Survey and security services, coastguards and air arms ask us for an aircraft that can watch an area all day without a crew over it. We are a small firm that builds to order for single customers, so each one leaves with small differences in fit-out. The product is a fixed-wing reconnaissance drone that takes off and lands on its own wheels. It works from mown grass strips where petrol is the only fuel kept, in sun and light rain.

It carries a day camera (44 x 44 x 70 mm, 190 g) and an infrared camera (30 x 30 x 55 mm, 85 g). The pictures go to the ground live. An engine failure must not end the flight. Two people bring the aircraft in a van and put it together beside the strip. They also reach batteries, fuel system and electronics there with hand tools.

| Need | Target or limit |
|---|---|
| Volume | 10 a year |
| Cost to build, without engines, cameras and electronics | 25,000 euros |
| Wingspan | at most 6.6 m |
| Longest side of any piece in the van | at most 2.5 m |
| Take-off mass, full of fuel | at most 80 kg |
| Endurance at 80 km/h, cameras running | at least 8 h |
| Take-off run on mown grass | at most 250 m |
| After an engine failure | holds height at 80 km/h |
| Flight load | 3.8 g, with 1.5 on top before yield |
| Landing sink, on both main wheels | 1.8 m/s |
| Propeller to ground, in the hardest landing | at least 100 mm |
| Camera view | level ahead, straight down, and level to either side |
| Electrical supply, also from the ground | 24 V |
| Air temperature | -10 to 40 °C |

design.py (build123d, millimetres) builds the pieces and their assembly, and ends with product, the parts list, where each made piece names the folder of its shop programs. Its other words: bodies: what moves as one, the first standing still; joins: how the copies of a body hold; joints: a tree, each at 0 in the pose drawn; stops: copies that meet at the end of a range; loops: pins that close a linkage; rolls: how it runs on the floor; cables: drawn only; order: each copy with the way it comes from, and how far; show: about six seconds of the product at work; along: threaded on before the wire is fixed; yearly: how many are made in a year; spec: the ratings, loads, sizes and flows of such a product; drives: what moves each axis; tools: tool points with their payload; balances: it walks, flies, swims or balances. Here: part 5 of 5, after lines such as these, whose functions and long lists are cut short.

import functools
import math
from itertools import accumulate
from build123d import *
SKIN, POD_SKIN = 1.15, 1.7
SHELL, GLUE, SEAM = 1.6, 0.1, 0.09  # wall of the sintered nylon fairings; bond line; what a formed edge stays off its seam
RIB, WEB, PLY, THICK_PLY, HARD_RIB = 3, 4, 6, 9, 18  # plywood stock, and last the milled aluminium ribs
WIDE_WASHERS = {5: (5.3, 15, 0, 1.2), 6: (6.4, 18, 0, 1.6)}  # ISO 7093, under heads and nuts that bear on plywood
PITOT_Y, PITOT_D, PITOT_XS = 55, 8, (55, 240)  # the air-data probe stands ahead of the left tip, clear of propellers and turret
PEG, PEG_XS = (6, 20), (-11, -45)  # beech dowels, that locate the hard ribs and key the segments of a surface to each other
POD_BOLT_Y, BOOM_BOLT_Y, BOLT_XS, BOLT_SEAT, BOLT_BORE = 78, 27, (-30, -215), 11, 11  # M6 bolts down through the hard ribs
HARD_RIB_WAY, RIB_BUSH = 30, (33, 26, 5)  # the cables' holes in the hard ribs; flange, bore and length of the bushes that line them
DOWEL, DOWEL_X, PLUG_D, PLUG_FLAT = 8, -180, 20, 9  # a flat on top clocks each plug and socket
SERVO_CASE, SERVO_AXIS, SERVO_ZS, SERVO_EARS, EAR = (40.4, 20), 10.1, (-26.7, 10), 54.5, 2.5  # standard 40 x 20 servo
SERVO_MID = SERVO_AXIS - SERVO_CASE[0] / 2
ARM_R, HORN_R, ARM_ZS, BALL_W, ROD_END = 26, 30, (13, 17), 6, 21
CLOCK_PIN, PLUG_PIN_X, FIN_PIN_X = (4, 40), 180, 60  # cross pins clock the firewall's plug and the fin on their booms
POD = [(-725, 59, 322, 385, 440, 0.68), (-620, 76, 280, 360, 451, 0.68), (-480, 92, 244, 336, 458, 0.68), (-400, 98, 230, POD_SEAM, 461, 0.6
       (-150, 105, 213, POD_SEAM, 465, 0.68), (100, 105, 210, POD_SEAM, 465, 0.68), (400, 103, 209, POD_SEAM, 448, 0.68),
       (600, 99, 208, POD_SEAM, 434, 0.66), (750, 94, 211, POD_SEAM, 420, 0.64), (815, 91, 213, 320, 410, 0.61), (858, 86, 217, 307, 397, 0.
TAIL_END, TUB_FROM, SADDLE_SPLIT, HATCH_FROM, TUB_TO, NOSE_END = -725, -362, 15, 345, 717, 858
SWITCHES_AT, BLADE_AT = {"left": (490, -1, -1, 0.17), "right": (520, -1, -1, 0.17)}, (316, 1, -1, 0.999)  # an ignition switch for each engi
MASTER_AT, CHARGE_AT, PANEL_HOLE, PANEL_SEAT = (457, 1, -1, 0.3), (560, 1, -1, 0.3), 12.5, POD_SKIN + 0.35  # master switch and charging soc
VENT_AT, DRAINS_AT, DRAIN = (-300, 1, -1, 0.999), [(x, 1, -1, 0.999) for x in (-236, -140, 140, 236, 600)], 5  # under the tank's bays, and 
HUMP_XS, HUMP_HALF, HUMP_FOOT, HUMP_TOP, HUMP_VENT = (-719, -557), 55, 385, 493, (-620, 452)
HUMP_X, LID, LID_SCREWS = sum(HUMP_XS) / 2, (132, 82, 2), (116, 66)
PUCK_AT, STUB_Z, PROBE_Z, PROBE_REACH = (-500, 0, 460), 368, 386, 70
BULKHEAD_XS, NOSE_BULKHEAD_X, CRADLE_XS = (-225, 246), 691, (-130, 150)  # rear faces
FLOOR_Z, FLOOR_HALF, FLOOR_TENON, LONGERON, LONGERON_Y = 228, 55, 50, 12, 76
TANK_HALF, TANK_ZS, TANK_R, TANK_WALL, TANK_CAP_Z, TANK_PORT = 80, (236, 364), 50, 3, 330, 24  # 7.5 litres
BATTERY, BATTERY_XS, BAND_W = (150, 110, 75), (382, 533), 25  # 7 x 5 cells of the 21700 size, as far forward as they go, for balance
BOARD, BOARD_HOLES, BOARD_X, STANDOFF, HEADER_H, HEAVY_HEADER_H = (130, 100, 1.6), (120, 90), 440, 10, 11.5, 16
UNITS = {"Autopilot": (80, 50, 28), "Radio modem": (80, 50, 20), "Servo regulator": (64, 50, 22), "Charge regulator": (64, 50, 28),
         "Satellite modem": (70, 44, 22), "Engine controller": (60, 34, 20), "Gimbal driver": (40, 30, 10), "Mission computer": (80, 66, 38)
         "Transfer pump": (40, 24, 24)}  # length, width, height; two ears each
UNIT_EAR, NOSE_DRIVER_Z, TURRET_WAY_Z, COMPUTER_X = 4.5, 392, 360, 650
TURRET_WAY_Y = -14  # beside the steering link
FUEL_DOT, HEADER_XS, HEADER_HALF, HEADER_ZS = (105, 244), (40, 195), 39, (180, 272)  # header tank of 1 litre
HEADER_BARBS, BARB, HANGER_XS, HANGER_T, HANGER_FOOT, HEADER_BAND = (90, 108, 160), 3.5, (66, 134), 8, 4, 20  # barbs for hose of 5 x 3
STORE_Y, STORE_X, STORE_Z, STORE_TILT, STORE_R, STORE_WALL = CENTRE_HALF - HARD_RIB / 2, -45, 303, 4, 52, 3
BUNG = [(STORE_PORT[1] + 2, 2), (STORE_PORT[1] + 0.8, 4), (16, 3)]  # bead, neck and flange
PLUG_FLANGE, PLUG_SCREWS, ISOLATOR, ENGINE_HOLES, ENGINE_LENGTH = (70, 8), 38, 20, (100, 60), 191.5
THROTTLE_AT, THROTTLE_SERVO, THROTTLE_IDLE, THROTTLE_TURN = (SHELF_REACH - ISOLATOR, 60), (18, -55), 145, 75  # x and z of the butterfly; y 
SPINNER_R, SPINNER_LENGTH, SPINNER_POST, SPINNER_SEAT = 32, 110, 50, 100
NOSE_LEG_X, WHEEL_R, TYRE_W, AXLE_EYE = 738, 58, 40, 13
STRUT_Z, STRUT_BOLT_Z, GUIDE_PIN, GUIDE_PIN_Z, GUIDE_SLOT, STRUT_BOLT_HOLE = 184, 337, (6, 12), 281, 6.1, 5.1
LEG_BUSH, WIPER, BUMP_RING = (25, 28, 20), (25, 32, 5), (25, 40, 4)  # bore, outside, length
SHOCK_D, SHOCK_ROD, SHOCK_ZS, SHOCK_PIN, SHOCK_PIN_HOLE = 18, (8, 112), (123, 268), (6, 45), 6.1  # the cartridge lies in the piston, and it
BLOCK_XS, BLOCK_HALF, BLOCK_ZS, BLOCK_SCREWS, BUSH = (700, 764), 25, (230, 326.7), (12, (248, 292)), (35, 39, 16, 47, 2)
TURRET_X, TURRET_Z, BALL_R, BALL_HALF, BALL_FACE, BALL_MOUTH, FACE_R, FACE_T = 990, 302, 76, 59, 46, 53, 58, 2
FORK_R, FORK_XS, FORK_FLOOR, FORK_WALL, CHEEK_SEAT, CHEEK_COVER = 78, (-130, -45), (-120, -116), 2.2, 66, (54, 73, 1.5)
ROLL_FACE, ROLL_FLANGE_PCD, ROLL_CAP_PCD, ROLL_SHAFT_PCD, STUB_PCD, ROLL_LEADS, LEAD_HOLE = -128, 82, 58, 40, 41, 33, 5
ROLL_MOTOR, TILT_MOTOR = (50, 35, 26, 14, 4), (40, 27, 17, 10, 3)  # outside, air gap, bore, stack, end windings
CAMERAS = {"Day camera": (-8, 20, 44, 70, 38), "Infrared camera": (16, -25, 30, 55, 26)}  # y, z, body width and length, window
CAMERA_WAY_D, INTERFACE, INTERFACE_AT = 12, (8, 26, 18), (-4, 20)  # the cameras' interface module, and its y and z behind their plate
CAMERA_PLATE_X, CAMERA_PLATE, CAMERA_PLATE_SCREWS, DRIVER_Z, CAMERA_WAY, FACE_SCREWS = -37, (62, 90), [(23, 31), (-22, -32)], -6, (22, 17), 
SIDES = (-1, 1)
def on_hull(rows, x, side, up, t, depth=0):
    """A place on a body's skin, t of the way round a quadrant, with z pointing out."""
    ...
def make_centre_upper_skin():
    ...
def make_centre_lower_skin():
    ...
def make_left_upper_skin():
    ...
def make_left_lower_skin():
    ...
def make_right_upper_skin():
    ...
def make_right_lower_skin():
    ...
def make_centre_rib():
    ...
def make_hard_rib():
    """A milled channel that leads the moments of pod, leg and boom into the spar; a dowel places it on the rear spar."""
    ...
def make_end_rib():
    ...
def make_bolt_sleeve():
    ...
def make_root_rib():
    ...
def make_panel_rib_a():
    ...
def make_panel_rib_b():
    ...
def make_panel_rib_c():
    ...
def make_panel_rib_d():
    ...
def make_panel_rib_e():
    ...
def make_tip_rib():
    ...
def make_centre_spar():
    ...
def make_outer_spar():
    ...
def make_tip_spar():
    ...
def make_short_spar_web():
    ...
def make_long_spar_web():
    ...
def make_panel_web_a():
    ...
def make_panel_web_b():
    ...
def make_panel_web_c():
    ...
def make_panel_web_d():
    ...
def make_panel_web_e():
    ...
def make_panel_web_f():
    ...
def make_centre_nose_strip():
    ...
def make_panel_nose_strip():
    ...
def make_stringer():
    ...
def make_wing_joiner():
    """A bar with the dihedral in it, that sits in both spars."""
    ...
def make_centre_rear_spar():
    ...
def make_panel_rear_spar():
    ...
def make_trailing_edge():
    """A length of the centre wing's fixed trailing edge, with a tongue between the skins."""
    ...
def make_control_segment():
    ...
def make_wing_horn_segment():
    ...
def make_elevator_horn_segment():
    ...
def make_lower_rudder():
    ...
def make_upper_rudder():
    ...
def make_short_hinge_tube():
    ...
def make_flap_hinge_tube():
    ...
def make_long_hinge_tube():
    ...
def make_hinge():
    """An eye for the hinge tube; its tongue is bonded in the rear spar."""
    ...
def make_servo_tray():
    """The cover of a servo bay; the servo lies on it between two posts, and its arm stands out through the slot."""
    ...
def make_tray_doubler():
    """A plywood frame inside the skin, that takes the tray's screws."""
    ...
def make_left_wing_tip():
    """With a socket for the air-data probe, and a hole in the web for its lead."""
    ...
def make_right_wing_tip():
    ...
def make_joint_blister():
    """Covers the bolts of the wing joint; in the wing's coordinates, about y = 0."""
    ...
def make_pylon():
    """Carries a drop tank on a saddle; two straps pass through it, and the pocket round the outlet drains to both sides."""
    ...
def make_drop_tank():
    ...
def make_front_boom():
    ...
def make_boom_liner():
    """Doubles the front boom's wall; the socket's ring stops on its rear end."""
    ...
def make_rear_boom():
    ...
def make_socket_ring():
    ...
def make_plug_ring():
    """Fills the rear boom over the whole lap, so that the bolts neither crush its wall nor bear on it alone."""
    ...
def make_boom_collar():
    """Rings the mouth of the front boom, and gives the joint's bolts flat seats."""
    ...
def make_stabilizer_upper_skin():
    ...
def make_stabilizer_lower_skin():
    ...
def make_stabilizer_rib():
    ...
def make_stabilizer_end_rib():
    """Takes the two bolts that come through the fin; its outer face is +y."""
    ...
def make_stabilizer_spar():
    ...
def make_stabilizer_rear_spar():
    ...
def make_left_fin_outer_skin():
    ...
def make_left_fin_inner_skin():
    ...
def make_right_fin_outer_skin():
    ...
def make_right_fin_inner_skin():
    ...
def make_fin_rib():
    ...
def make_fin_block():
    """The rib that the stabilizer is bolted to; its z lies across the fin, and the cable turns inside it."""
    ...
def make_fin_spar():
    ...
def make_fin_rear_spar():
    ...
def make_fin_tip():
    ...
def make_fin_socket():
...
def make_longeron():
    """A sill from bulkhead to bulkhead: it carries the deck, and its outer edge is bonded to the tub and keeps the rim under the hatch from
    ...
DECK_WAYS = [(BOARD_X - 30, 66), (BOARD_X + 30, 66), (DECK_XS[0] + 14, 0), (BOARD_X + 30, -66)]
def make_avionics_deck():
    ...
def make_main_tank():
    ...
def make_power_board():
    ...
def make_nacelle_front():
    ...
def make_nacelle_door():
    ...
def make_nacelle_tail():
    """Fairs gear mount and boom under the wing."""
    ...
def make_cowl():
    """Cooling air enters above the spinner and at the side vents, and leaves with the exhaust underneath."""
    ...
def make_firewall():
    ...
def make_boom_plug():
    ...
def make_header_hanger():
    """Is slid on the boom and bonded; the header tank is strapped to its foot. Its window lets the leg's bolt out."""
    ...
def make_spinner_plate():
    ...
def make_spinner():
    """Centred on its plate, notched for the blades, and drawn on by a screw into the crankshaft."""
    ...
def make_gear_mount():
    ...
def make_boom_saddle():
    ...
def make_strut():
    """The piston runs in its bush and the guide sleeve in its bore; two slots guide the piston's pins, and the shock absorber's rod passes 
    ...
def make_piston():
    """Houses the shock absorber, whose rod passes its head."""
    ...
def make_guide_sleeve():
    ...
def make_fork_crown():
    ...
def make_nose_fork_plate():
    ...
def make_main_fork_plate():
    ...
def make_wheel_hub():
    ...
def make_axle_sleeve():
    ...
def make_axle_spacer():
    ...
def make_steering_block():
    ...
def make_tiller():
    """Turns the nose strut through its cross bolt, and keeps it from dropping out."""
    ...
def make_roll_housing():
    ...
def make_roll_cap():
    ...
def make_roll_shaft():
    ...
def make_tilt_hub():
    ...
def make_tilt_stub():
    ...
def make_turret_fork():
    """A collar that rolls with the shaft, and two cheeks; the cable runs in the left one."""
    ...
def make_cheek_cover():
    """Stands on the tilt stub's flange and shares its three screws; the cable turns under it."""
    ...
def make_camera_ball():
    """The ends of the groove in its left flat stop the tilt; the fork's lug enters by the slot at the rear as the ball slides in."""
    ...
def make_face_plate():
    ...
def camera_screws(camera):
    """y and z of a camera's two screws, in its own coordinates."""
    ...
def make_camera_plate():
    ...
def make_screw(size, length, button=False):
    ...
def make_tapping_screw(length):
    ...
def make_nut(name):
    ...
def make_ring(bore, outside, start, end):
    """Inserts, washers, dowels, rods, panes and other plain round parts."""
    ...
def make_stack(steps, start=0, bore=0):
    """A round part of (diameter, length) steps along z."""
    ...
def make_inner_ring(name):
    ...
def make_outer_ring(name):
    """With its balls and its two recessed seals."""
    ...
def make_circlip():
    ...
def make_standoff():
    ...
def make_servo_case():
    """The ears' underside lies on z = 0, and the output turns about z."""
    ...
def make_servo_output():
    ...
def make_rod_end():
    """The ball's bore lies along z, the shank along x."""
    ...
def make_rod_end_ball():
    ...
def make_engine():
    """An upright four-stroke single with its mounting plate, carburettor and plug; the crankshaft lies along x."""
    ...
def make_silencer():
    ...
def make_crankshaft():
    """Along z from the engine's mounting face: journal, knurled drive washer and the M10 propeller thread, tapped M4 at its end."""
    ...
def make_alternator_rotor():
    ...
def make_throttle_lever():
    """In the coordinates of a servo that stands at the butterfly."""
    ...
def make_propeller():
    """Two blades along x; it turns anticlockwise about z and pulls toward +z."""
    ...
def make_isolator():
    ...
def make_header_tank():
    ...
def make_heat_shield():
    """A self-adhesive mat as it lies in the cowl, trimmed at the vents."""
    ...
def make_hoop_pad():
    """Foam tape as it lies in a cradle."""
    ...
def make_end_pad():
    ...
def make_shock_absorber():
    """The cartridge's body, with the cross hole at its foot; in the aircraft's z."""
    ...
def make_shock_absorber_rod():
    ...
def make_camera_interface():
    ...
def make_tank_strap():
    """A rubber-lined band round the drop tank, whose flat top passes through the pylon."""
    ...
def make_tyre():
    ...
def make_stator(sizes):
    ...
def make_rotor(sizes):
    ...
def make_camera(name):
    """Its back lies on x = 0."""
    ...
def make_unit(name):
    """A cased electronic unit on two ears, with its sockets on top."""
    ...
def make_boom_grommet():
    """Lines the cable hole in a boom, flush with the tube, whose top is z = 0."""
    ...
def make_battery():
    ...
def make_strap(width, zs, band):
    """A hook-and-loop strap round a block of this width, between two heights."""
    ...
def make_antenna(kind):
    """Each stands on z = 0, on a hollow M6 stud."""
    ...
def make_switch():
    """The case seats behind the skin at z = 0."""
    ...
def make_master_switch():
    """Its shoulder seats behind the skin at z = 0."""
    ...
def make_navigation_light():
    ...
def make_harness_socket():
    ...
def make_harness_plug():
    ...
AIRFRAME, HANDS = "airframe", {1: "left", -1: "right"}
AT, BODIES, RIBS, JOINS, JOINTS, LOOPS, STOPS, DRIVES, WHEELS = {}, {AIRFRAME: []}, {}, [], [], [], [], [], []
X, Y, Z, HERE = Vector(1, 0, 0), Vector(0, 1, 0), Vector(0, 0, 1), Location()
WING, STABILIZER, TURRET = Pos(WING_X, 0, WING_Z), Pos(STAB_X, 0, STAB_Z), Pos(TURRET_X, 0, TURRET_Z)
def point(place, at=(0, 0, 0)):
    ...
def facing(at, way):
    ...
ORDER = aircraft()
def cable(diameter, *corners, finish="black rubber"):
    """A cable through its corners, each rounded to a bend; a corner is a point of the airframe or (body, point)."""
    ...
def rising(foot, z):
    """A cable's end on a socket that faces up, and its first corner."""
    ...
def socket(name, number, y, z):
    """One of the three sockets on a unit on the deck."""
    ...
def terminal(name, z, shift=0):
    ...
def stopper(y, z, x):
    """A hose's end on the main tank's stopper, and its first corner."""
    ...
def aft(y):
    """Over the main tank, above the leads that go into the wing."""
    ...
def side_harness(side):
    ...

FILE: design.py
def pod_harness():
    roll, tilt, lead_x = "turret roll", "turret tilt", TURRET_X + ROLL_FACE - ROLL_LEADS
    link = lambda diameter, start, end: cable(diameter, *start, *end[::-1])
    driver = lambda y: [(NOSE_BULKHEAD_X - 8, y, NOSE_DRIVER_Z), (NOSE_BULKHEAD_X - 34, y, NOSE_DRIVER_Z)]
    computer = lambda x, z: rising((COMPUTER_X + x, -22, FLOOR_Z + PLY + UNITS["Mission computer"][2] - 2), z)
    to_nose = lambda y: [(NOSE_BULKHEAD_X - 40, TURRET_WAY_Y + y, TURRET_WAY_Z), (NOSE_LEG_X + 30, TURRET_WAY_Y + y, TURRET_WAY_Z)]
    in_turret = lambda body, *at: (body, point(TURRET, at))
    interface = lambda y, z, x: [in_turret(tilt, CAMERA_PLATE_X - depth, INTERFACE_AT[0] + y, INTERFACE_AT[1] + z) for depth in (INTERFACE[0], x)]
    through_deck = lambda way, shift, low, high: [(DECK_WAYS[way][0] + shift, math.copysign(63, DECK_WAYS[way][1]), z) for z in (low, high)]
    behind = lambda spot, depth, x=0: point(on_hull(POD, *spot, depth=depth)) + x * X
    cheek, (way_y, way_z), blade, master = CHEEK_COVER[1] - 2.6, CAMERA_WAY, behind(BLADE_AT, 12), behind(MASTER_AT, PANEL_SEAT + 14)
    return [
        *(cable(6, (master.X + u * 50, BATTERY[1] / 2, master.Z + 4), (master.X + u * 50, master.Y, master.Z), master + u * 16 * X, finish="red rubber") for u in SIDES),
        *(cable(6, behind(MASTER_AT, PANEL_SEAT + 24, u * 8), behind(MASTER_AT, PANEL_SEAT + 30, u * 12) + 8 * Z, *through_deck(way, -2 * way, 302, z), *terminal(name, z)[::-1], finish="red rubber")
          for way, u, name, z in ((0, -1, "rear battery", 385), (1, 1, "front battery", 398))),
        cable(4, behind(CHARGE_AT, PANEL_SEAT + 14), behind(CHARGE_AT, PANEL_SEAT + 28), *through_deck(1, 5, 296, 376), *socket("Charge regulator", -1, 14, 376)[::-1], finish="red rubber"),
        link(5, terminal("charger", 380), socket("Charge regulator", 0, -10, 380)),
        *(link(5, terminal(name, z), socket("Servo regulator", -1, y, z)) for name, y, z in (("first servo", -8, 388), ("second servo", 8, 382))),
        link(7, socket("Servo regulator", 0, -12, 396), socket("Autopilot", 1, -16, 396)), link(3, terminal("autopilot", 372), socket("Autopilot", 1, 16, 372)),
        link(3, terminal("radio", 368), socket("Radio modem", 1, 0, 368)), link(3, socket("Radio modem", 0, -14, 376), socket("Autopilot", 0, 16, 376)),
        *(cable(3, behind(spot, POD_SKIN + 12), behind(spot, POD_SKIN + 32), *through_deck(3, shift, 300, z), *terminal(f"{hand} switch", z)[::-1])
          for (hand, spot), shift, z in zip(SWITCHES_AT.items(), (-4, 4), (364, 368))),
        cable(3, *socket("Radio modem", -1, -12, 368), (DECK_WAYS[2][0] - 4, 3, 368), (DECK_WAYS[2][0] - 4, 3, FLOOR_Z - 5), (blade.X - 14, 0, FLOOR_Z - 5), blade),
        cable(3, *socket("Radio modem", -1, 8, 402), *aft(36), (TUB_FROM - 40, 36, 372), (TAIL_END + 50, 0, STUB_Z), (TAIL_END + 12, 0, STUB_Z)),
        cable(3, *socket("Autopilot", -1, -16, 402), *aft(-36), (TUB_FROM - 40, -36, 372), (PUCK_AT[0], 0, 400), (PUCK_AT[0], 0, PUCK_AT[2] - 12)),
        cable(2.5, *socket("Autopilot", -1, 16, 402), *aft(-42), (-282, -16, 370), *stopper(0, 0, -282)[::-1]),
        cable(5, *stopper(0, 9, -258), (-258, 0, 378), (VENT_AT[0], 0, 378), behind(VENT_AT, 14), finish="yellow rubber"),
        cable(4, *terminal("satellite", 402), *aft(42), (TUB_FROM - 40, 42, 372), (HUMP_X, 0, 400), (HUMP_X, 0, HUMP_TOP - LID_POST - UNITS["Satellite modem"][2] + 2)),
        cable(3, *socket("Autopilot", 0, -16, 400), (STEERING_SERVO.position.X - 30, -20, 385), (STEERING_SERVO.position.X - 22, -20, STEERING_SERVO.position.Z - 15), point(STEERING_SERVO, (SERVO_MID + 8, SERVO_CASE[1] / 2, -15))),
        cable(4, *terminal("turret", NOSE_DRIVER_Z), *driver(0)[::-1]),
        link(3, terminal("turret", 372, -3), computer(-6, 372)), link(3, computer(2, 384), socket("Radio modem", 0, 14, 384)),
        cable(3, *socket("Autopilot", 1, 0, 410), (NOSE_BULKHEAD_X - 80, -10, 404), *driver(-10)[::-1]),
        cable(3, *driver(10), *to_nose(10), (lead_x, *point(TURRET * facing(ROLL_FACE * X, -X), 55 * Y).to_tuple()[1:]), point(TURRET * facing(ROLL_FACE * X, -X), (0, 23, ROLL_LEADS))),
        cable(2, *driver(-13), *to_nose(-8), (TURRET_X + ROLL_FACE - 80, -8, TURRET_Z + 16), (TURRET_X + ROLL_FACE - 60, -8, TURRET_Z + 16)),
        cable(3, *socket("Autopilot", 0, 0, 414), (NOSE_BULKHEAD_X - 110, -24, 400), *to_nose(-15), (NOSE_END - 40, -6, PROBE_Z), (NOSE_END - 12, 0, PROBE_Z)),
        cable(3, *computer(10, TURRET_WAY_Z), *to_nose(2)[1:], (TURRET_X + ROLL_FACE - 90, 0, TURRET_Z), in_turret(AIRFRAME, ROLL_FACE - 62, 0, 0), in_turret(roll, FORK_FLOOR[1] + 20, 0, 0), in_turret(roll, FORK_FLOOR[1] + 30, 40, 25),
              in_turret(roll, FORK_XS[1] - 22, cheek, 0), in_turret(roll, -3, cheek, 0), in_turret(roll, 2, CHEEK_SEAT - 2, 0), in_turret(roll, 0, 22, 0), in_turret(tilt, -20, way_y, way_z), in_turret(tilt, CAMERA_PLATE_X - 22, way_y, way_z),
              *interface(6, 0, 22)[::-1]),
        cable(2, *interface(-6, -4, 20), in_turret(tilt, CAMERA_PLATE_X - 20, -6, DRIVER_Z), in_turret(tilt, CAMERA_PLATE_X - 8, -6, DRIVER_Z)),
        *(cable(2, in_turret(tilt, CAMERA_PLATE_X - 8, y / 3, DRIVER_Z), in_turret(tilt, CAMERA_PLATE_X - 16, y / 3, DRIVER_Z), in_turret(tilt, CAMERA_PLATE_X - 14, math.copysign(37, y), -8),
                in_turret(tilt, -27, math.copysign(37, y), -8), in_turret(tilt, -22, math.copysign(27, y), -4), in_turret(tilt, -16, math.copysign(29, y), -4), in_turret(tilt, -16, y, -4)) for y in (33.5, -39.5)),
        *(cable(2, *interface(0, z / 5, 16), in_turret(tilt, CAMERA_PLATE_X - 14, way_y + 2.5, way_z + z / 10),
                in_turret(tilt, CAMERA_PLATE_X + 12, way_y + 2.5, way_z + z / 10), in_turret(tilt, CAMERA_PLATE_X + 14, min(y + width / 2, way_y), min(z + width / 2, way_z))) for y, z, width, *_ in CAMERAS.values()),
    ]


# ================================================================ pieces
GREY, DARK, ALLOY = "light grey paint", "dark grey paint", "aluminium 6061-T6"
MADE = [  # material, finish, pieces
    ("ABS", GREY, "Centre upper skin, Centre lower skin, Left upper skin, Left lower skin, Right upper skin, Right lower skin, Stabilizer upper skin, Stabilizer lower skin, "
                  "Left fin outer skin, Left fin inner skin, Right fin outer skin, Right fin inner skin, Pod tub, Left wing seat, Right wing seat"),
    ("PA12", GREY, "Trailing edge, Control segment, Wing horn segment, Elevator horn segment, Lower rudder, Upper rudder, Left wing tip, Right wing tip, Joint blister, Pylon, Servo tray, Fin tip, Fin socket, "
                   "Fin shoe, Front saddle, Rear saddle, Hatch, Tail cone, Hump lid, Nose cap, Nacelle front, Nacelle door, Nacelle tail, Cowl, Spinner, Turret fork, Cheek cover, Camera ball"),
    ("PA12", DARK, "Boom collar"),
    ("PA12", "light grey plastic", "Hinge, Fin block, Stabilizer end rib, Socket ring, Plug ring, Header hanger"),
    ("acetal (POM)", "white plastic", "Guide sleeve"),
    ("HDPE", "light grey plastic", "Drop tank"),
    ("HDPE", "white plastic", "Main tank"),
    ("plywood", "plywood", "Centre rib, End rib, Root rib, Panel rib A, Panel rib B, Panel rib C, Panel rib D, Panel rib E, Tip rib, Centre rear spar, Panel rear spar, Tray doubler, Stabilizer rib, "
                           "Stabilizer rear spar, Fin rib, Fin rear spar, Rear bulkhead, Front bulkhead, Nose bulkhead, Rear cradle, Front cradle, Battery floor, Battery stop, Avionics deck, Servo shelf, Firewall, "
                           "Short spar web, Long spar web, Panel web A, Panel web B, Panel web C, Panel web D, Panel web E, Panel web F, Floor bearer, Tank door, Longeron"),
    ("spruce", "spruce", "Tip spar, Centre nose strip, Panel nose strip, Stringer"),
    (ALLOY, "aluminium", "Centre spar, Outer spar, Hard rib, Boom liner, Stabilizer spar, Fin spar, Short hinge tube, Flap hinge tube, Long hinge tube, Wing rail, Bolt sleeve, Boom plug, Boom saddle, Gear mount, Spinner plate, Tiller, "
                         "Axle sleeve, Axle spacer, Wheel hub, Roll housing, Roll cap, Roll shaft, Tilt hub, Tilt stub, Camera plate"),
    (ALLOY, DARK, "Front boom, Rear boom, Nose fork plate, Main fork plate, Face plate"),
    ("aluminium 7075-T6", "aluminium", "Wing joiner"),
    ("aluminium 7075-T6", "black anodised aluminium", "Strut, Fork crown"),
    ("stainless steel 420", "stainless steel", "Piston"),
    ("mild steel S235", "zinc steel", "Steering block"),  # its weight in the nose brings the centre of gravity into its range
    ("FR4", "green", "Power board"),
]
STANDARD = {"Screw": "ISO4762", "Button screw": "ISO7380", "Tapping screw": "TAPPING", "Lock nut": "ISO10511", "Thin nut": "ISO4035", "Nut": "ISO4032", "Washer": "ISO7089", "Push rod": "ROD"}
ENGINE = "four-stroke petrol aero motor 35 cc 2.4 kW, with silencer and alternator 28 V 200 W"
SHOCK = "oleo-pneumatic shock absorber cartridge 18 x 8, stroke 70, 90 J, charged to its leg's load"
SERVO = "sealed brushless servo 40 x 20, 8.4 V 5 A, steel gears 300:1, 4.9 N m at stall"


def thread(size, start, end, male=False):
    return {"male": male, "d": size, "pitch": PITCH[size], "from": list(start), "to": list(end)}


def bought(name, material, finish, grams, *threads):
    return {"bought": name, "material": material, "finish": finish, "grams": grams, **({"threads": list(threads)} if threads else {})}


ARM_THREAD, STUD = thread(3, (0, -ARM_R, ARM_ZS[1]), (0, -ARM_R, ARM_ZS[0])), thread(6, (0, 0, 0), (0, 0, -12), True)
CAMERA_THREADS = {name: [thread(3, (0, y, z), (6, y, z)) for y, z in camera_screws(name)] for name in CAMERAS}
PIECES = {
    **{name: {"folder": name.lower().replace(" ", "_"), "material": material, "finish": finish} for material, finish, names in MADE for name in names.split(", ")},
    **{name: {"bought": f"{STANDARD[kind]} {size}"} for name in AT for kind, _, size in [name.rpartition(" ")] if kind in STANDARD},
    **{f"Bearing {size} {part} ring": {"bought": f"BEARING {size}"} for size in ("608", "6804") for part in ("inner", "outer")},
    **{f"Bearing 6806 {part} ring": bought("sealed thin section ball bearing 6806, 30 x 42 x 7", "bearing steel", "steel", grams) for part, grams in (("inner", 9), ("outer", 17))},
    **{f"Insert M{size}": {"bought": f"INSERT M{size}x{length}"} for size, length in ((3, 4), (4, 6), (6, 10))},
    **{f"Wide washer M{size}": bought(f"wide washer ISO 7093 M{size}", "zinc steel", "zinc steel", grams) for size, grams in ((5, 1.4), (6, 2.8))},
    "Wing dowel": {"bought": "ISO2338 8x28"},
    **{name: {"bought": f"ISO2338 {d}x{length}"} for name, (d, length) in (("Guide pin", GUIDE_PIN), ("Shock absorber pin", SHOCK_PIN), ("Clocking pin", CLOCK_PIN))},
    "Dowel": bought("wood dowel 6 x 20, beech", "beech", "beech", 0.4),
    "Well plug": bought("rubber blanking plug for an 11 mm hole", "rubber EPDM", "light grey plastic", 0.4),
    "Shock absorber": bought(SHOCK, "aluminium", "black anodised aluminium", 85),
    "Shock absorber rod": bought(SHOCK, "steel", "chrome", 38),
    "Leg bush": bought("wrapped composite bush 25 x 28 x 20", "mild steel strip with sintered bronze and PTFE lining", "tin-plated steel", 18),
    "Wiper": bought("rod wiper 25 x 32 x 5", "rubber NBR", "black rubber", 2),
    "Bump ring": bought("rubber washer 25 x 40 x 4, 90 Shore A", "rubber NBR", "black rubber", 4),
    "Panel nut": bought("thin panel nut M12x1, hexagon 17, 4 thick, brass", "brass", "chrome", 4.5, thread(12, (0, 0, 0), (0, 0, 4))),
    "Circlip": bought("external circlip DIN 471 20 x 1.2", "spring steel", "blackened steel", 1.3),
    "Standoff": bought("brass board pillar M3 x 10, tapped through", "brass", "brass", 1.8, thread(3, (0, 0, 0), (0, 0, STANDOFF))),
    "Flanged bush": bought("flanged composite bush 35 x 39 x 16, flange 47", "mild steel strip with sintered bronze and PTFE lining", "tin-plated steel", 34),
    "Servo": bought(SERVO, "aluminium", "black anodised aluminium", 74),
    "Servo output": bought(SERVO, "aluminium", "aluminium", 6, ARM_THREAD),
    "Rod end": bought("steel ball link, M3 shank, bore 3", "zinc steel", "zinc steel", 4.5, thread(3, (ROD_END, 0, 0), (ROD_END - 10, 0, 0))),
    "Rod end ball": bought("steel ball link, M3 shank, bore 3", "bearing steel", "chrome", 1.5),
    "Engine": bought(ENGINE, "aluminium", "aluminium", 1650),
    "Crankshaft": bought(ENGINE, "steel", "steel", 160, thread(10, (0, 0, ENGINE_LENGTH + SPINNER_POST), (0, 0, ENGINE_LENGTH + 25), True),
                         thread(4, (0, 0, ENGINE_LENGTH + SPINNER_POST), (0, 0, ENGINE_LENGTH + SPINNER_POST - 14))),
    "Throttle lever": bought(ENGINE, "aluminium", "aluminium", 8, ARM_THREAD),
    "Silencer": bought(ENGINE, "stainless steel", "stainless steel", 210),
    "Alternator stator": bought(ENGINE, "steel and copper", "copper", 150),
    "Alternator rotor": bought(ENGINE, "steel", "blackened steel", 130),
    "Propeller": bought("carbon propeller 16 x 12 inch, two wide blades", "carbon fibre", "black plastic", 105),
    "Isolator": bought("engine mount 20 x 20, M6 stud and M6 tapped, rubber bonded to steel", "steel", "black rubber", 18, thread(6, (0, 0, 0), (0, 0, -18), True), thread(6, (0, 0, ISOLATOR), (0, 0, ISOLATOR - 8))),
    "Engine controller": bought("engine controller 18 to 32 V, 0.2 A: capacitor-discharge ignition, speed and temperature inputs, throttle output", "aluminium", "black anodised aluminium", 110),
    "Header tank": bought("plain header tank 1 litre with air-trap filter and three 3.5 mm barbs", "HDPE", "white plastic", 160),
    "Heat shield": bought("self-adhesive aluminised glass heat mat, 1 mm, cut to size", "glass fabric", "aluminium", 15) | {"flexible": True},
    "Transfer pump": bought("petrol transfer unit 8.4 V 0.6 A, 10 litres an hour: sealed gear pump, its speed controller and a check valve that opens at 0.1 bar", "aluminium", "black anodised aluminium", 65),
    "Vent nipple": bought("bulkhead vent nipple M6 with 3.5 mm barb and flame gauze", "aluminium", "aluminium", 3, thread(6, (0, 0, 0), (0, 0, -8), True)),
    "Fuel dot": bought("fuel filler dot 10 mm with plug and elbow barb", "aluminium", "red paint", 4),
    "Tank stopper": bought("screw-expanded tank stopper 24 mm with two pick-ups and two inlets on self-sealing couplings, vent and level sensor", "rubber FKM", "black rubber", 45),
    "Tank outlet": bought("beaded tank bung 10 mm with pick-up and 3.5 mm barb", "rubber NBR", "black rubber", 6),
    "Tank filler": bought("beaded tank bung 10 mm with filler valve and vent stand-pipe", "rubber NBR", "black rubber", 6),
    "Tank strap": bought("rubber-lined band clamp 30 mm wide", "stainless steel", "black rubber", 45) | {"flexible": True},
    "Tyre": bought("solid tyre 116 x 40 on a 54 rim", "rubber NR", "black rubber", 190),
    "Battery": bought("lithium-ion battery 25.2 V 25 Ah 30 A, 35 cells 21700, with protection board and thermistor", "plastic", "blue plastic", 2600),
    "Boom grommet": bought("flush rubber grommet for a 14 mm hole", "rubber EPDM", "black rubber", 0.3),
    "Rib bush": bought("nylon cable bush for a 30 mm hole", "PA6", "black plastic", 1.2),
    "Cable bush": bought("nylon cable bush for a 12 mm hole", "PA6", "black plastic", 0.2),
    "Battery strap": bought("hook-and-loop strap 25 mm", "fabric", "black fabric", 8) | {"flexible": True},
    "Header strap": bought("hook-and-loop strap 20 mm", "fabric", "black fabric", 5) | {"flexible": True},
    **{name: bought(f"self-adhesive {size}", "foam", "black rubber", grams) for name, size, grams in (("Hoop pad", "foam tape 6 x 3.5, cut to length", 2), ("End pad", "foam pad 60 x 36 x 8", 2))},
    "Autopilot": bought("autopilot 5 V 0.8 A with inertial and GNSS sensors, CAN, and an 8.4 V 60 A rail whose outputs are fused one by one", "aluminium", "black anodised aluminium", 160),
    "Mission computer": bought("mission computer with video recorder and a powered Ethernet port, 24 V 0.6 A", "aluminium", "black anodised aluminium", 380),
    "Radio modem": bought("data and video radio 12 V 0.6 A", "aluminium", "aluminium", 110),
    "Satellite modem": bought("satellite modem with patch antenna, 10 to 32 V, 0.2 A", "aluminium", "white plastic", 120),
    "Servo regulator": bought("redundant step-down regulator, two channels of 18 to 32 V in, 8.4 V, 20 A and 50 A peak each", "aluminium", "aluminium", 170),
    "Charge regulator": bought("rectifier and buck-boost charge regulator for two alternators and a ground supply, 29.4 V 9 A", "aluminium", "aluminium", 170),
    "Gimbal driver": bought("brushless gimbal driver 24 V 6 A with gyro and encoder input", "aluminium", "black anodised aluminium", 22),
    "Ignition switch": bought("sealed locking toggle switch 28 V 3 A, M6 bush", "brass", "chrome", 8, thread(6, (0, 0, 8), (0, 0, 0), True)),
    "Master switch": bought("sealed two-pole locking toggle switch 32 V 30 A, M12x1 bush", "brass", "chrome", 45, thread(12, (0, 0, 9), (0, 0, 0), True)),
    "Charging socket": bought("sealed panel socket 32 V 12 A with cap, M12x1 bush", "brass", "chrome", 16, thread(12, (0, 0, 9), (0, 0, 0), True)),
    "Camera interface": bought("camera interface 24 V 0.4 A: 12 V and 5 V outputs, two video inputs, encoder to Ethernet", "aluminium", "black anodised aluminium", 14),
    "GNSS antenna": bought("active GNSS antenna 68 mm, M6 stud", "plastic", "black plastic", 75, STUD),
    "Stub antenna": bought("stub antenna 95 mm, M6 stud", "plastic", "black plastic", 30, STUD),
    "Blade antenna": bought("blade antenna 58 mm, M6 stud", "plastic", "black plastic", 18, STUD),
    "Air-data probe": bought("pitot-static tube 8 mm with its own pressure sensors, CAN, 8.4 V", "aluminium", "aluminium", 22),
    "Temperature probe": bought("outside air temperature probe 6 mm", "aluminium", "aluminium", 10),
    "Left navigation light": bought("navigation light, red LED 8.4 V 1 W", "polycarbonate", "red plastic", 3),
    "Right navigation light": bought("navigation light, green LED 8.4 V 1 W", "polycarbonate", "green plastic", 3),
    "Harness socket": bought("keyed blind-mating socket, 8 poles 10 A", "plastic", "black plastic", 12),
    "Harness plug": bought("keyed blind-mating plug, 8 poles 10 A", "plastic", "black plastic", 10),
    "Roll stator": bought("frameless torque motor 50 x 14, bore 26, 24 V, 0.42 N m", "steel and copper", "copper", 105),
    "Roll rotor": bought("frameless torque motor 50 x 14, bore 26, 24 V, 0.42 N m", "steel", "steel", 38),
    "Tilt stator": bought("frameless torque motor 40 x 10, bore 17, 24 V, 0.12 N m", "steel and copper", "copper", 52),
    "Tilt rotor": bought("frameless torque motor 40 x 10, bore 17, 24 V, 0.12 N m", "steel", "steel", 22),
    "Encoder ring": bought("absolute magnetic ring encoder, bore 17, 18 bit", "steel", "blackened steel", 9),
    "Encoder reader": bought("absolute magnetic ring encoder, bore 17, 18 bit", "FR4", "green", 8),
    "Day camera": bought("zoom block camera, full HD, 12 V 4 W", "aluminium", "black anodised aluminium", 190, *CAMERA_THREADS["Day camera"]),
    "Infrared camera": bought("uncooled infrared camera 640 x 512, 5 V 1.5 W", "aluminium", "black anodised aluminium", 85, *CAMERA_THREADS["Infrared camera"]),
    "Day window": bought("coated glass window 38 x 2", "glass", "clear", 6),
    "Infrared window": bought("germanium window 26 x 2", "glass", "black plastic", 6),
}
RUNNING_HEAT = {"Engine": 150, "Silencer": 350, "Alternator stator": 90, "Alternator rotor": 70, "Crankshaft": 70, "Throttle lever": 50}  # deg C in the propeller's draught
SURFACES = lambda roll, pitch, yaw: {"left aileron": roll, "right aileron": -roll, "elevator": pitch, "left rudder": yaw, "right rudder": -yaw, "steering": yaw}
BOTH = lambda **joints: {f"{hand} {joint}": value for hand in HANDS.values() for joint, value in joints.items()}

if __name__ == "__main__":
    def placed(name, piece):
        return [place * piece for place in AT[name]]

    assembly = Compound(children=[
        *placed("Centre spar", make_centre_spar()),  # Centre spar
        *placed("Hard rib", make_hard_rib()),  # Hard rib
        *placed("Rib bush", make_stack([(HARD_RIB_WAY, RIB_BUSH[2]), (RIB_BUSH[0], 1)], -RIB_BUSH[2], RIB_BUSH[1])),  # Rib bush
        *placed("Bolt sleeve", make_bolt_sleeve()),  # Bolt sleeve
        *placed("Centre rib", make_centre_rib()),  # Centre rib
        *placed("End rib", make_end_rib()),  # End rib
        *placed("Harness socket", make_harness_socket()),  # Harness socket
        *placed("Wing dowel", make_ring(0, DOWEL, 0, 28)),  # Wing dowel
        *placed("Centre rear spar", make_centre_rear_spar()),  # Centre rear spar
        *placed("Dowel", make_ring(0, PEG[0], 0, PEG[1])),  # Dowel
        *placed("Short spar web", make_short_spar_web()),  # Short spar web
        *placed("Long spar web", make_long_spar_web()),  # Long spar web
        *placed("Centre nose strip", make_centre_nose_strip()),  # Centre nose strip
        *placed("Centre lower skin", make_centre_lower_skin()),  # Centre lower skin
        *placed("Centre upper skin", make_centre_upper_skin()),  # Centre upper skin
        *placed("Trailing edge", make_trailing_edge()),  # Trailing edge
        *placed("Front saddle", make_front_saddle()),  # Front saddle
        *placed("Insert M3", make_ring(3, 4, -4, 0)),  # Insert M3
        *placed("Main tank", make_main_tank()),  # Main tank
        *placed("Rear cradle", make_rear_cradle()),  # Rear cradle
        *placed("Front cradle", make_front_cradle()),  # Front cradle
        *placed("Tank stopper", make_stack([(TANK_PORT + 5, 4), (TANK_PORT + 3.5, 4), (36, 6), (26, 10)], -8)),  # Tank stopper
        *placed("Hoop pad", make_hoop_pad()),  # Hoop pad
        *placed("End pad", make_end_pad()),  # End pad
        *placed("Tank door", make_tank_door()),  # Tank door
        *placed("Transfer pump", make_unit("Transfer pump")),  # Transfer pump
        *placed("Vent nipple", make_stack([(BARB, 6), (6, 8), (10, 3), (6, 5)], -14, 2)),  # Vent nipple
        *placed("Wing rail", make_wing_rail()),  # Wing rail
        *placed("Rear bulkhead", make_rear_bulkhead()),  # Rear bulkhead
        *placed("Screw M6x20", make_screw(6, 20)),  # Screw M6x20
        *placed("Screw M6x25", make_screw(6, 25)),  # Screw M6x25
        *placed("Washer M6", make_ring(6.4, 12, 0, 1.6)),  # Washer M6
        *placed("Front bulkhead", make_front_bulkhead()),  # Front bulkhead
        *placed("Battery floor", make_battery_floor()),  # Battery floor
        *placed("Floor bearer", make_floor_bearer()),  # Floor bearer
        *placed("Longeron", make_longeron()),  # Longeron
        *placed("Battery stop", make_battery_stop()),  # Battery stop
        *placed("Mission computer", make_unit("Mission computer")),  # Mission computer
        *placed("Tapping screw 2.9x9.5", make_tapping_screw(9.5)),  # Tapping screw 2.9x9.5
        *placed("Nose bulkhead", make_nose_bulkhead()),  # Nose bulkhead
        *placed("Steering block", make_steering_block()),  # Steering block
        *placed("Wide washer M5", make_ring(*WIDE_WASHERS[5])),  # Wide washer M5
        *placed("Screw M5x20", make_screw(5, 20)),  # Screw M5x20
        *placed("Flanged bush", make_stack([(BUSH[1], BUSH[2] - BUSH[4]), BUSH[3:]], BUSH[4] - BUSH[2], BUSH[0])),  # Flanged bush
        *placed("Servo shelf", make_servo_shelf()),  # Servo shelf
        *placed("Servo", make_servo_case()),  # Servo
        *placed("Servo output", make_servo_output()),  # Servo output
        *placed("Gimbal driver", make_unit("Gimbal driver")),  # Gimbal driver
        *placed("Battery", make_battery()),  # Battery
        *placed("Battery strap", make_strap(BATTERY[1], (-PLY, BATTERY[2]), BAND_W)),  # Battery strap
        *placed("Avionics deck", make_avionics_deck()),  # Avionics deck
        *placed("Standoff", make_standoff()),  # Standoff
        *placed("Screw M3x10", make_screw(3, 10)),  # Screw M3x10
        *placed("Power board", make_power_board()),  # Power board
        *placed("Button screw M3x6", make_screw(3, 6, button=True)),  # Button screw M3x6
        *placed("Autopilot", make_unit("Autopilot")),  # Autopilot
        *placed("Radio modem", make_unit("Radio modem")),  # Radio modem

        *placed("Servo regulator", make_unit("Servo regulator")),  # Servo regulator
        *placed("Charge regulator", make_unit("Charge regulator")),  # Charge regulator
        *placed("Tapping screw 2.9x13", make_tapping_screw(13)),  # Tapping screw 2.9x13
        *placed("Pod tub", make_pod_tub()),  # Pod tub
        *placed("Ignition switch", make_switch()),  # Ignition switch
        *placed("Master switch", make_master_switch()),  # Master switch
        *placed("Charging socket", make_stack([(16, 14), (12, 9)], -14)),  # Charging socket
        *placed("Panel nut", make_nut("Panel nut")),  # Panel nut
        *placed("Thin nut M6", make_nut("ISO4035 M6")),  # Thin nut M6
        *placed("Blade antenna", make_antenna("blade")),  # Blade antenna
        *placed("Left wing seat", make_left_wing_seat()),  # Left wing seat
        *placed("Right wing seat", make_right_wing_seat()),  # Right wing seat
        *placed("Wheel hub", make_wheel_hub()),  # Wheel hub
        *placed("Bearing 608 inner ring", make_inner_ring("608")),  # Bearing 608 inner ring
        *placed("Bearing 608 outer ring", make_outer_ring("608")),  # Bearing 608 outer ring
        *placed("Axle sleeve", make_axle_sleeve()),  # Axle sleeve
        *placed("Tyre", make_tyre()),  # Tyre
        *placed("Axle spacer", make_axle_spacer()),  # Axle spacer
        *placed("Fork crown", make_fork_crown()),  # Fork crown
        *placed("Piston", make_piston()),  # Piston
        *placed("Nose fork plate", make_nose_fork_plate()),  # Nose fork plate
        *placed("Button screw M6x16", make_screw(6, 16, button=True)),  # Button screw M6x16
        *placed("Screw M8x70", make_screw(8, 70)),  # Screw M8x70
        *placed("Lock nut M8", make_nut("ISO10511 M8")),  # Lock nut M8
        *placed("Shock absorber", make_shock_absorber()),  # Shock absorber
        *placed("Shock absorber rod", make_shock_absorber_rod()),  # Shock absorber rod
        *placed("Shock absorber pin", make_ring(0, SHOCK_PIN[0], 0, SHOCK_PIN[1])),  # Shock absorber pin
        *placed("Bump ring", make_ring(*BUMP_RING[:2], 0, BUMP_RING[2])),  # Bump ring
        *placed("Guide sleeve", make_guide_sleeve()),  # Guide sleeve
        *placed("Leg bush", make_ring(*LEG_BUSH[:2], 0, LEG_BUSH[2])),  # Leg bush
        *placed("Wiper", make_ring(*WIPER[:2], 0, WIPER[2])),  # Wiper
        *placed("Strut", make_strut()),  # Strut
        *placed("Guide pin", make_ring(0, GUIDE_PIN[0], 0, GUIDE_PIN[1])),  # Guide pin
        *placed("Tiller", make_tiller()),  # Tiller
        *placed("Screw M5x50", make_screw(5, 50)),  # Screw M5x50
        *placed("Push rod M3x65", make_ring(0, 3, -65, 0)),  # Push rod M3x65
        *placed("Nut M3", make_nut("ISO4032 M3")),  # Nut M3
        *placed("Rod end", make_rod_end()),  # Rod end
        *placed("Rod end ball", make_rod_end_ball()),  # Rod end ball
        *placed("Screw M6x35", make_screw(6, 35)),  # Screw M6x35
        *placed("Well plug", make_ring(0, BOLT_BORE + 0.4, -5, 0)),  # Well plug
        *placed("Tail cone", make_tail_cone()),  # Tail cone
        *placed("GNSS antenna", make_antenna("puck")),  # GNSS antenna
        *placed("Stub antenna", make_antenna("stub")),  # Stub antenna
        *placed("Hump lid", make_hump_lid()),  # Hump lid
        *placed("Satellite modem", make_unit("Satellite modem")),  # Satellite modem
        *placed("Button screw M3x8", make_screw(3, 8, button=True)),  # Button screw M3x8
        *placed("Rear saddle", make_rear_saddle()),  # Rear saddle
        *placed("Nose cap", make_nose_cap()),  # Nose cap
        *placed("Roll housing", make_roll_housing()),  # Roll housing
        *placed("Bearing 6806 inner ring", make_inner_ring("6806")),  # Bearing 6806 inner ring
        *placed("Bearing 6806 outer ring", make_outer_ring("6806")),  # Bearing 6806 outer ring
        *placed("Roll stator", make_stator(ROLL_MOTOR)),  # Roll stator
        *placed("Roll shaft", make_roll_shaft()),  # Roll shaft
        *placed("Roll rotor", make_rotor(ROLL_MOTOR)),  # Roll rotor
        *placed("Roll cap", make_roll_cap()),  # Roll cap
        *placed("Bearing 6804 inner ring", make_inner_ring("6804")),  # Bearing 6804 inner ring
        *placed("Bearing 6804 outer ring", make_outer_ring("6804")),  # Bearing 6804 outer ring
        *placed("Circlip", make_circlip()),  # Circlip
        *placed("Encoder ring", make_ring(17, 26, 0, 6)),  # Encoder ring
        *placed("Encoder reader", make_ring(27, 40, 0.5, 7.5)),  # Encoder reader
        *placed("Insert M4", make_ring(4, 5, -6, 0)),  # Insert M4
        *placed("Screw M4x10", make_screw(4, 10)),  # Screw M4x10
        *placed("Turret fork", make_turret_fork()),  # Turret fork
        *placed("Camera ball", make_camera_ball()),  # Camera ball
        *placed("Tilt hub", make_tilt_hub()),  # Tilt hub
        *placed("Tilt stator", make_stator(TILT_MOTOR)),  # Tilt stator
        *placed("Tilt stub", make_tilt_stub()),  # Tilt stub
        *placed("Cheek cover", make_cheek_cover()),  # Cheek cover
        *placed("Button screw M3x12", make_screw(3, 12, button=True)),  # Button screw M3x12
        *placed("Tilt rotor", make_rotor(TILT_MOTOR)),  # Tilt rotor
        *placed("Camera plate", make_camera_plate()),  # Camera plate
        *placed("Cable bush", make_stack([(CAMERA_WAY_D, FACE_T), (CAMERA_WAY_D + 2, 1)], -FACE_T, CAMERA_WAY_D - 1.6)),  # Cable bush
        *placed("Camera interface", make_camera_interface()),  # Camera interface
        *placed("Face plate", make_face_plate()),  # Face plate
        *placed("Day camera", make_camera("Day camera")),  # Day camera
        *placed("Day window", make_ring(0, CAMERAS["Day camera"][4] - GLUE, 0, FACE_T)),  # Day window
        *placed("Infrared camera", make_camera("Infrared camera")),  # Infrared camera
        *placed("Infrared window", make_ring(0, CAMERAS["Infrared camera"][4] - GLUE, 0, FACE_T)),  # Infrared window
        *placed("Tapping screw 2.9x6.5", make_tapping_screw(6.5)),  # Tapping screw 2.9x6.5
        *placed("Temperature probe", make_ring(0, 6, -12, PROBE_REACH)),  # Temperature probe
        *placed("Hatch", make_hatch()),  # Hatch
        *placed("Front boom", make_front_boom()),  # Front boom
        *placed("Boom liner", make_boom_liner()),  # Boom liner
        *placed("Header hanger", make_header_hanger()),  # Header hanger
        *placed("Boom grommet", make_boom_grommet()),  # Boom grommet
        *placed("Gear mount", make_gear_mount()),  # Gear mount
        *placed("Boom saddle", make_boom_saddle()),  # Boom saddle
        *placed("Socket ring", make_socket_ring()),  # Socket ring
        *placed("Boom collar", make_boom_collar()),  # Boom collar
        *placed("Nacelle tail", make_nacelle_tail()),  # Nacelle tail
        *placed("Main fork plate", make_main_fork_plate()),  # Main fork plate
        *placed("Header tank", make_header_tank()),  # Header tank
        *placed("Header strap", make_strap(2 * HEADER_HALF, (HEADER_ZS[0], HEADER_ZS[1] + HANGER_FOOT), HEADER_BAND)),  # Header strap
        *placed("Boom plug", make_boom_plug()),  # Boom plug
        *placed("Clocking pin", make_ring(0, CLOCK_PIN[0], 0, CLOCK_PIN[1])),  # Clocking pin
        *placed("Nacelle front", make_nacelle_front()),  # Nacelle front
        *placed("Nacelle door", make_nacelle_door()),  # Nacelle door
        *placed("Fuel dot", make_stack([(9.9, 11), (16, 3)], -11)),  # Fuel dot
        *placed("Firewall", make_firewall()),  # Firewall
        *placed("Isolator", make_isolator()),  # Isolator
        *placed("Wide washer M6", make_ring(*WIDE_WASHERS[6])),  # Wide washer M6
        *placed("Lock nut M6", make_nut("ISO10511 M6")),  # Lock nut M6
        *placed("Engine controller", make_unit("Engine controller")),  # Engine controller
        *placed("Screw M5x16", make_screw(5, 16)),  # Screw M5x16
        *placed("Engine", make_engine()),  # Engine
        *placed("Crankshaft", make_crankshaft()),  # Crankshaft
        *placed("Throttle lever", make_throttle_lever()),  # Throttle lever
        *placed("Silencer", make_silencer()),  # Silencer
        *placed("Alternator stator", make_ring(26, 47.5, 156, 176)),  # Alternator stator
        *placed("Alternator rotor", make_alternator_rotor()),  # Alternator rotor
        *placed("Button screw M6x10", make_screw(6, 10, button=True)),  # Button screw M6x10
        *placed("Push rod M3x90", make_ring(0, 3, -90, 0)),  # Push rod M3x90
        *placed("Cowl", make_cowl()),  # Cowl
        *placed("Heat shield", make_heat_shield()),  # Heat shield
        *placed("Spinner plate", make_spinner_plate()),  # Spinner plate
        *placed("Propeller", make_propeller()),  # Propeller
        *placed("Washer M10", make_ring(10.5, 20, 0, 2)),  # Washer M10
        *placed("Lock nut M10", make_nut("ISO10511 M10")),  # Lock nut M10
        *placed("Spinner", make_spinner()),  # Spinner
        *placed("Screw M4x60", make_screw(4, 60)),  # Screw M4x60
        *placed("Stabilizer spar", make_stabilizer_spar()),  # Stabilizer spar
        *placed("Stabilizer rib", make_stabilizer_rib()),  # Stabilizer rib
        *placed("Stabilizer end rib", make_stabilizer_end_rib()),  # Stabilizer end rib
        *placed("Stabilizer rear spar", make_stabilizer_rear_spar()),  # Stabilizer rear spar
        *placed("Stabilizer lower skin", make_stabilizer_lower_skin()),  # Stabilizer lower skin
        *placed("Tray doubler", make_tray_doubler()),  # Tray doubler
        *placed("Stabilizer upper skin", make_stabilizer_upper_skin()),  # Stabilizer upper skin
        *placed("Hinge", make_hinge()),  # Hinge
        *placed("Elevator horn segment", make_elevator_horn_segment()),  # Elevator horn segment
        *placed("Control segment", make_control_segment()),  # Control segment
        *placed("Long hinge tube", make_long_hinge_tube()),  # Long hinge tube
        *placed("Servo tray", make_servo_tray()),  # Servo tray
        *placed("Push rod M3x55", make_ring(0, 3, -55, 0)),  # Push rod M3x55
        *placed("Screw M3x16", make_screw(3, 16)),  # Screw M3x16
        *placed("Lock nut M3", make_nut("ISO10511 M3")),  # Lock nut M3
        *placed("Fin socket", make_fin_socket()),  # Fin socket
        *placed("Fin spar", make_fin_spar()),  # Fin spar
        *placed("Fin rib", make_fin_rib()),  # Fin rib
        *placed("Fin block", make_fin_block()),  # Fin block
        *placed("Fin rear spar", make_fin_rear_spar()),  # Fin rear spar
        *placed("Right fin outer skin", make_right_fin_outer_skin()),  # Right fin outer skin
        *placed("Right fin inner skin", make_right_fin_inner_skin()),  # Right fin inner skin
        *placed("Fin tip", make_fin_tip()),  # Fin tip
        *placed("Lower rudder", make_lower_rudder()),  # Lower rudder
        *placed("Upper rudder", make_upper_rudder()),  # Upper rudder
        *placed("Short hinge tube", make_short_hinge_tube()),  # Short hinge tube
        *placed("Rear boom", make_rear_boom()),  # Rear boom
        *placed("Fin shoe", make_fin_shoe()),  # Fin shoe
        *placed("Plug ring", make_plug_ring()),  # Plug ring
        *placed("Harness plug", make_harness_plug()),  # Harness plug
        *placed("Washer M4", make_ring(4.3, 9, 0, 0.8)),  # Washer M4
        *placed("Screw M4x35", make_screw(4, 35)),  # Screw M4x35
        *placed("Left fin outer skin", make_left_fin_outer_skin()),  # Left fin outer skin
        *placed("Left fin inner skin", make_left_fin_inner_skin()),  # Left fin inner skin
        *placed("Screw M4x50", make_screw(4, 50)),  # Screw M4x50
        *placed("Lock nut M4", make_nut("ISO10511 M4")),  # Lock nut M4
        *placed("Drop tank", make_drop_tank()),  # Drop tank
        *placed("Tank outlet", make_stack([*BUNG, (BARB, 11)], -6)),  # Tank outlet
        *placed("Tank filler", make_stack(BUNG, -6)),  # Tank filler
        *placed("Pylon", make_pylon()),  # Pylon
        *placed("Insert M6", make_ring(6, 7, -10, 0)),  # Insert M6
        *placed("Tank strap", make_tank_strap()),  # Tank strap
        *placed("Outer spar", make_outer_spar()),  # Outer spar
        *placed("Tip spar", make_tip_spar()),  # Tip spar
        *placed("Root rib", make_root_rib()),  # Root rib
        *placed("Panel rib A", make_panel_rib_a()),  # Panel rib A
        *placed("Panel rib B", make_panel_rib_b()),  # Panel rib B
        *placed("Panel rib C", make_panel_rib_c()),  # Panel rib C
        *placed("Panel rib D", make_panel_rib_d()),  # Panel rib D
        *placed("Panel rib E", make_panel_rib_e()),  # Panel rib E
        *placed("Tip rib", make_tip_rib()),  # Tip rib
        *placed("Panel rear spar", make_panel_rear_spar()),  # Panel rear spar
        *placed("Panel web A", make_panel_web_a()),  # Panel web A
        *placed("Panel web B", make_panel_web_b()),  # Panel web B
        *placed("Panel web C", make_panel_web_c()),  # Panel web C
        *placed("Panel web D", make_panel_web_d()),  # Panel web D
        *placed("Panel web E", make_panel_web_e()),  # Panel web E
        *placed("Panel web F", make_panel_web_f()),  # Panel web F
        *placed("Panel nose strip", make_panel_nose_strip()),  # Panel nose strip
        *placed("Stringer", make_stringer()),  # Stringer
        *placed("Right lower skin", make_right_lower_skin()),  # Right lower skin
        *placed("Right upper skin", make_right_upper_skin()),  # Right upper skin
        *placed("Wing horn segment", make_wing_horn_segment()),  # Wing horn segment
        *placed("Flap hinge tube", make_flap_hinge_tube()),  # Flap hinge tube
        *placed("Right wing tip", make_right_wing_tip()),  # Right wing tip
        *placed("Right navigation light", make_navigation_light()),  # Right navigation light
        *placed("Wing joiner", make_wing_joiner()),  # Wing joiner
        *placed("Joint blister", make_joint_blister()),  # Joint blister
        *placed("Left lower skin", make_left_lower_skin()),  # Left lower skin
        *placed("Left upper skin", make_left_upper_skin()),  # Left upper skin
        *placed("Left wing tip", make_left_wing_tip()),  # Left wing tip
        *placed("Air-data probe", make_ring(0, PITOT_D, 0, PITOT_XS[1] - PITOT_XS[0])),  # Air-data probe
        *placed("Left navigation light", make_navigation_light()),  # Left navigation light
    ])

product = {
    "name": "Twin-engine, twin-boom reconnaissance drone",
    "yearly": 10,
    "pieces": PIECES,
    "bodies": BODIES,
    # Screws in metal threads and the push rods' ends are set with medium thread-locker, which is not listed
    "joins": JOINS,
    "joints": JOINTS,
    "stops": STOPS,
    "loops": LOOPS,
    "rolls": {"along": [1, 0, 0], "wheels": WHEELS},
    # A surface's rating is its servo's, through arm and horn at mid travel
    "drives": DRIVES,
    # The payload is the petrol in each drop tank.
    "tools": [{"on": f"Pylon-{k + 1}", "at": [STORE_X, side * STORE_Y, STORE_Z], "payload_kg": 2.5} for k, side in enumerate(SIDES)],
    "balances": True,
    # Rails: 24 V bus (21 to 29.4 V), 30 A, from two batteries (25.2 V 25 Ah), each through its own pole of the master switch and a 30 A fuse, and through the
    #   charge regulator (15 A fuse) from the two alternators (28 V 200 W) or from the charging socket;
    #   8.4 V, 50 A peak (22 A on the bus), to the autopilot's rail from either channel of the servo regulator, each on its own XT60 plug and 20 A fuse;
    #   12 V 2 A for the radio and 5 V 2 A for the autopilot from the power board's two step-down converters, each behind its own fuse.
    # Ten servos, 5 A at stall, each with its own angle sensor, take 8.4 V and a pulse from a fused output of the autopilot: flaps, ailerons and navigation lights by the wing trunks and
    #   the plugs at the wing joints; rudders and elevator through the booms and the plugs at their joints; steering by its own lead; throttles by the engine trunks and engine controllers.
    # Each engine controller fires its plug, and sends speed and temperature up its trunk. Each takes 24 V through a fuse, an outside switch and a normally open relay of its own.
    #   The relay holds while the autopilot's run signal for that engine is high, and for some eight seconds after, which bridges a restart of the autopilot.
    #   A switch or a run signal stops one engine only, and leaves the flight controls powered.
    # Roll motor and encoder: the gimbal driver on the nose bulkhead, 24 V 6 A. The mission computer shares its fused output, and sends 24 V and Ethernet through the hollow roll shaft,
    #   the fork's left cheek and the hollow tilt stub to the camera interface. That gives the day camera 12 V, the infrared camera 5 V and the tilt motor's driver 24 V,
    #   and returns both pictures to the computer, which passes them to the radio.
    # The satellite modem has a fused 24 V output; coaxial leads reach the three antennas. The air-data probe is on the left wing trunk; temperature probe, level sensor and pumps have their own leads.
    # Petrol, in hose of 5 x 3: each drop tank is filled and vented at its own filler, and its own pump lifts it through a check valve into the main tank while the level sensor shows room,
    #   so neither tank can draw air for the other or siphon. The main tank vents overboard at the belly. Its two pick-ups feed the header tanks, and each carburettor's own pump
    #   draws from its header tank; filling at a fuel dot runs that way backward. The couplings at the stopper are reached with the tail cone off.
    "cables": [*pod_harness(), *side_harness(1), *side_harness(-1)],
    "order": ORDER,
    "show": [
        {"move": {**SURFACES(20, 25, 25), **BOTH(propeller=540)}, "seconds": 1},
        {"move": {**SURFACES(-20, -25, -25), **BOTH(propeller=1260), "turret roll": 90, "turret tilt": 45}, "seconds": 1.2},
        {"move": {**SURFACES(0, 0, 0), **BOTH(propeller=2160, flap=35, throttle=40), "turret roll": -90, "turret tilt": 80}, "seconds": 1.4},
        {"move": {**BOTH(propeller=5400, flap=15, throttle=THROTTLE_TURN), "elevator": -15, "roll": 1500, "turret roll": 0, "turret tilt": 30}, "seconds": 2.4},
    ],
    "spec": {"grams": 55000, "volts": 24, "hot": {f"{piece}-{k}": heat for piece, heat in RUNNING_HEAT.items() for k in (1, 2)}},
}
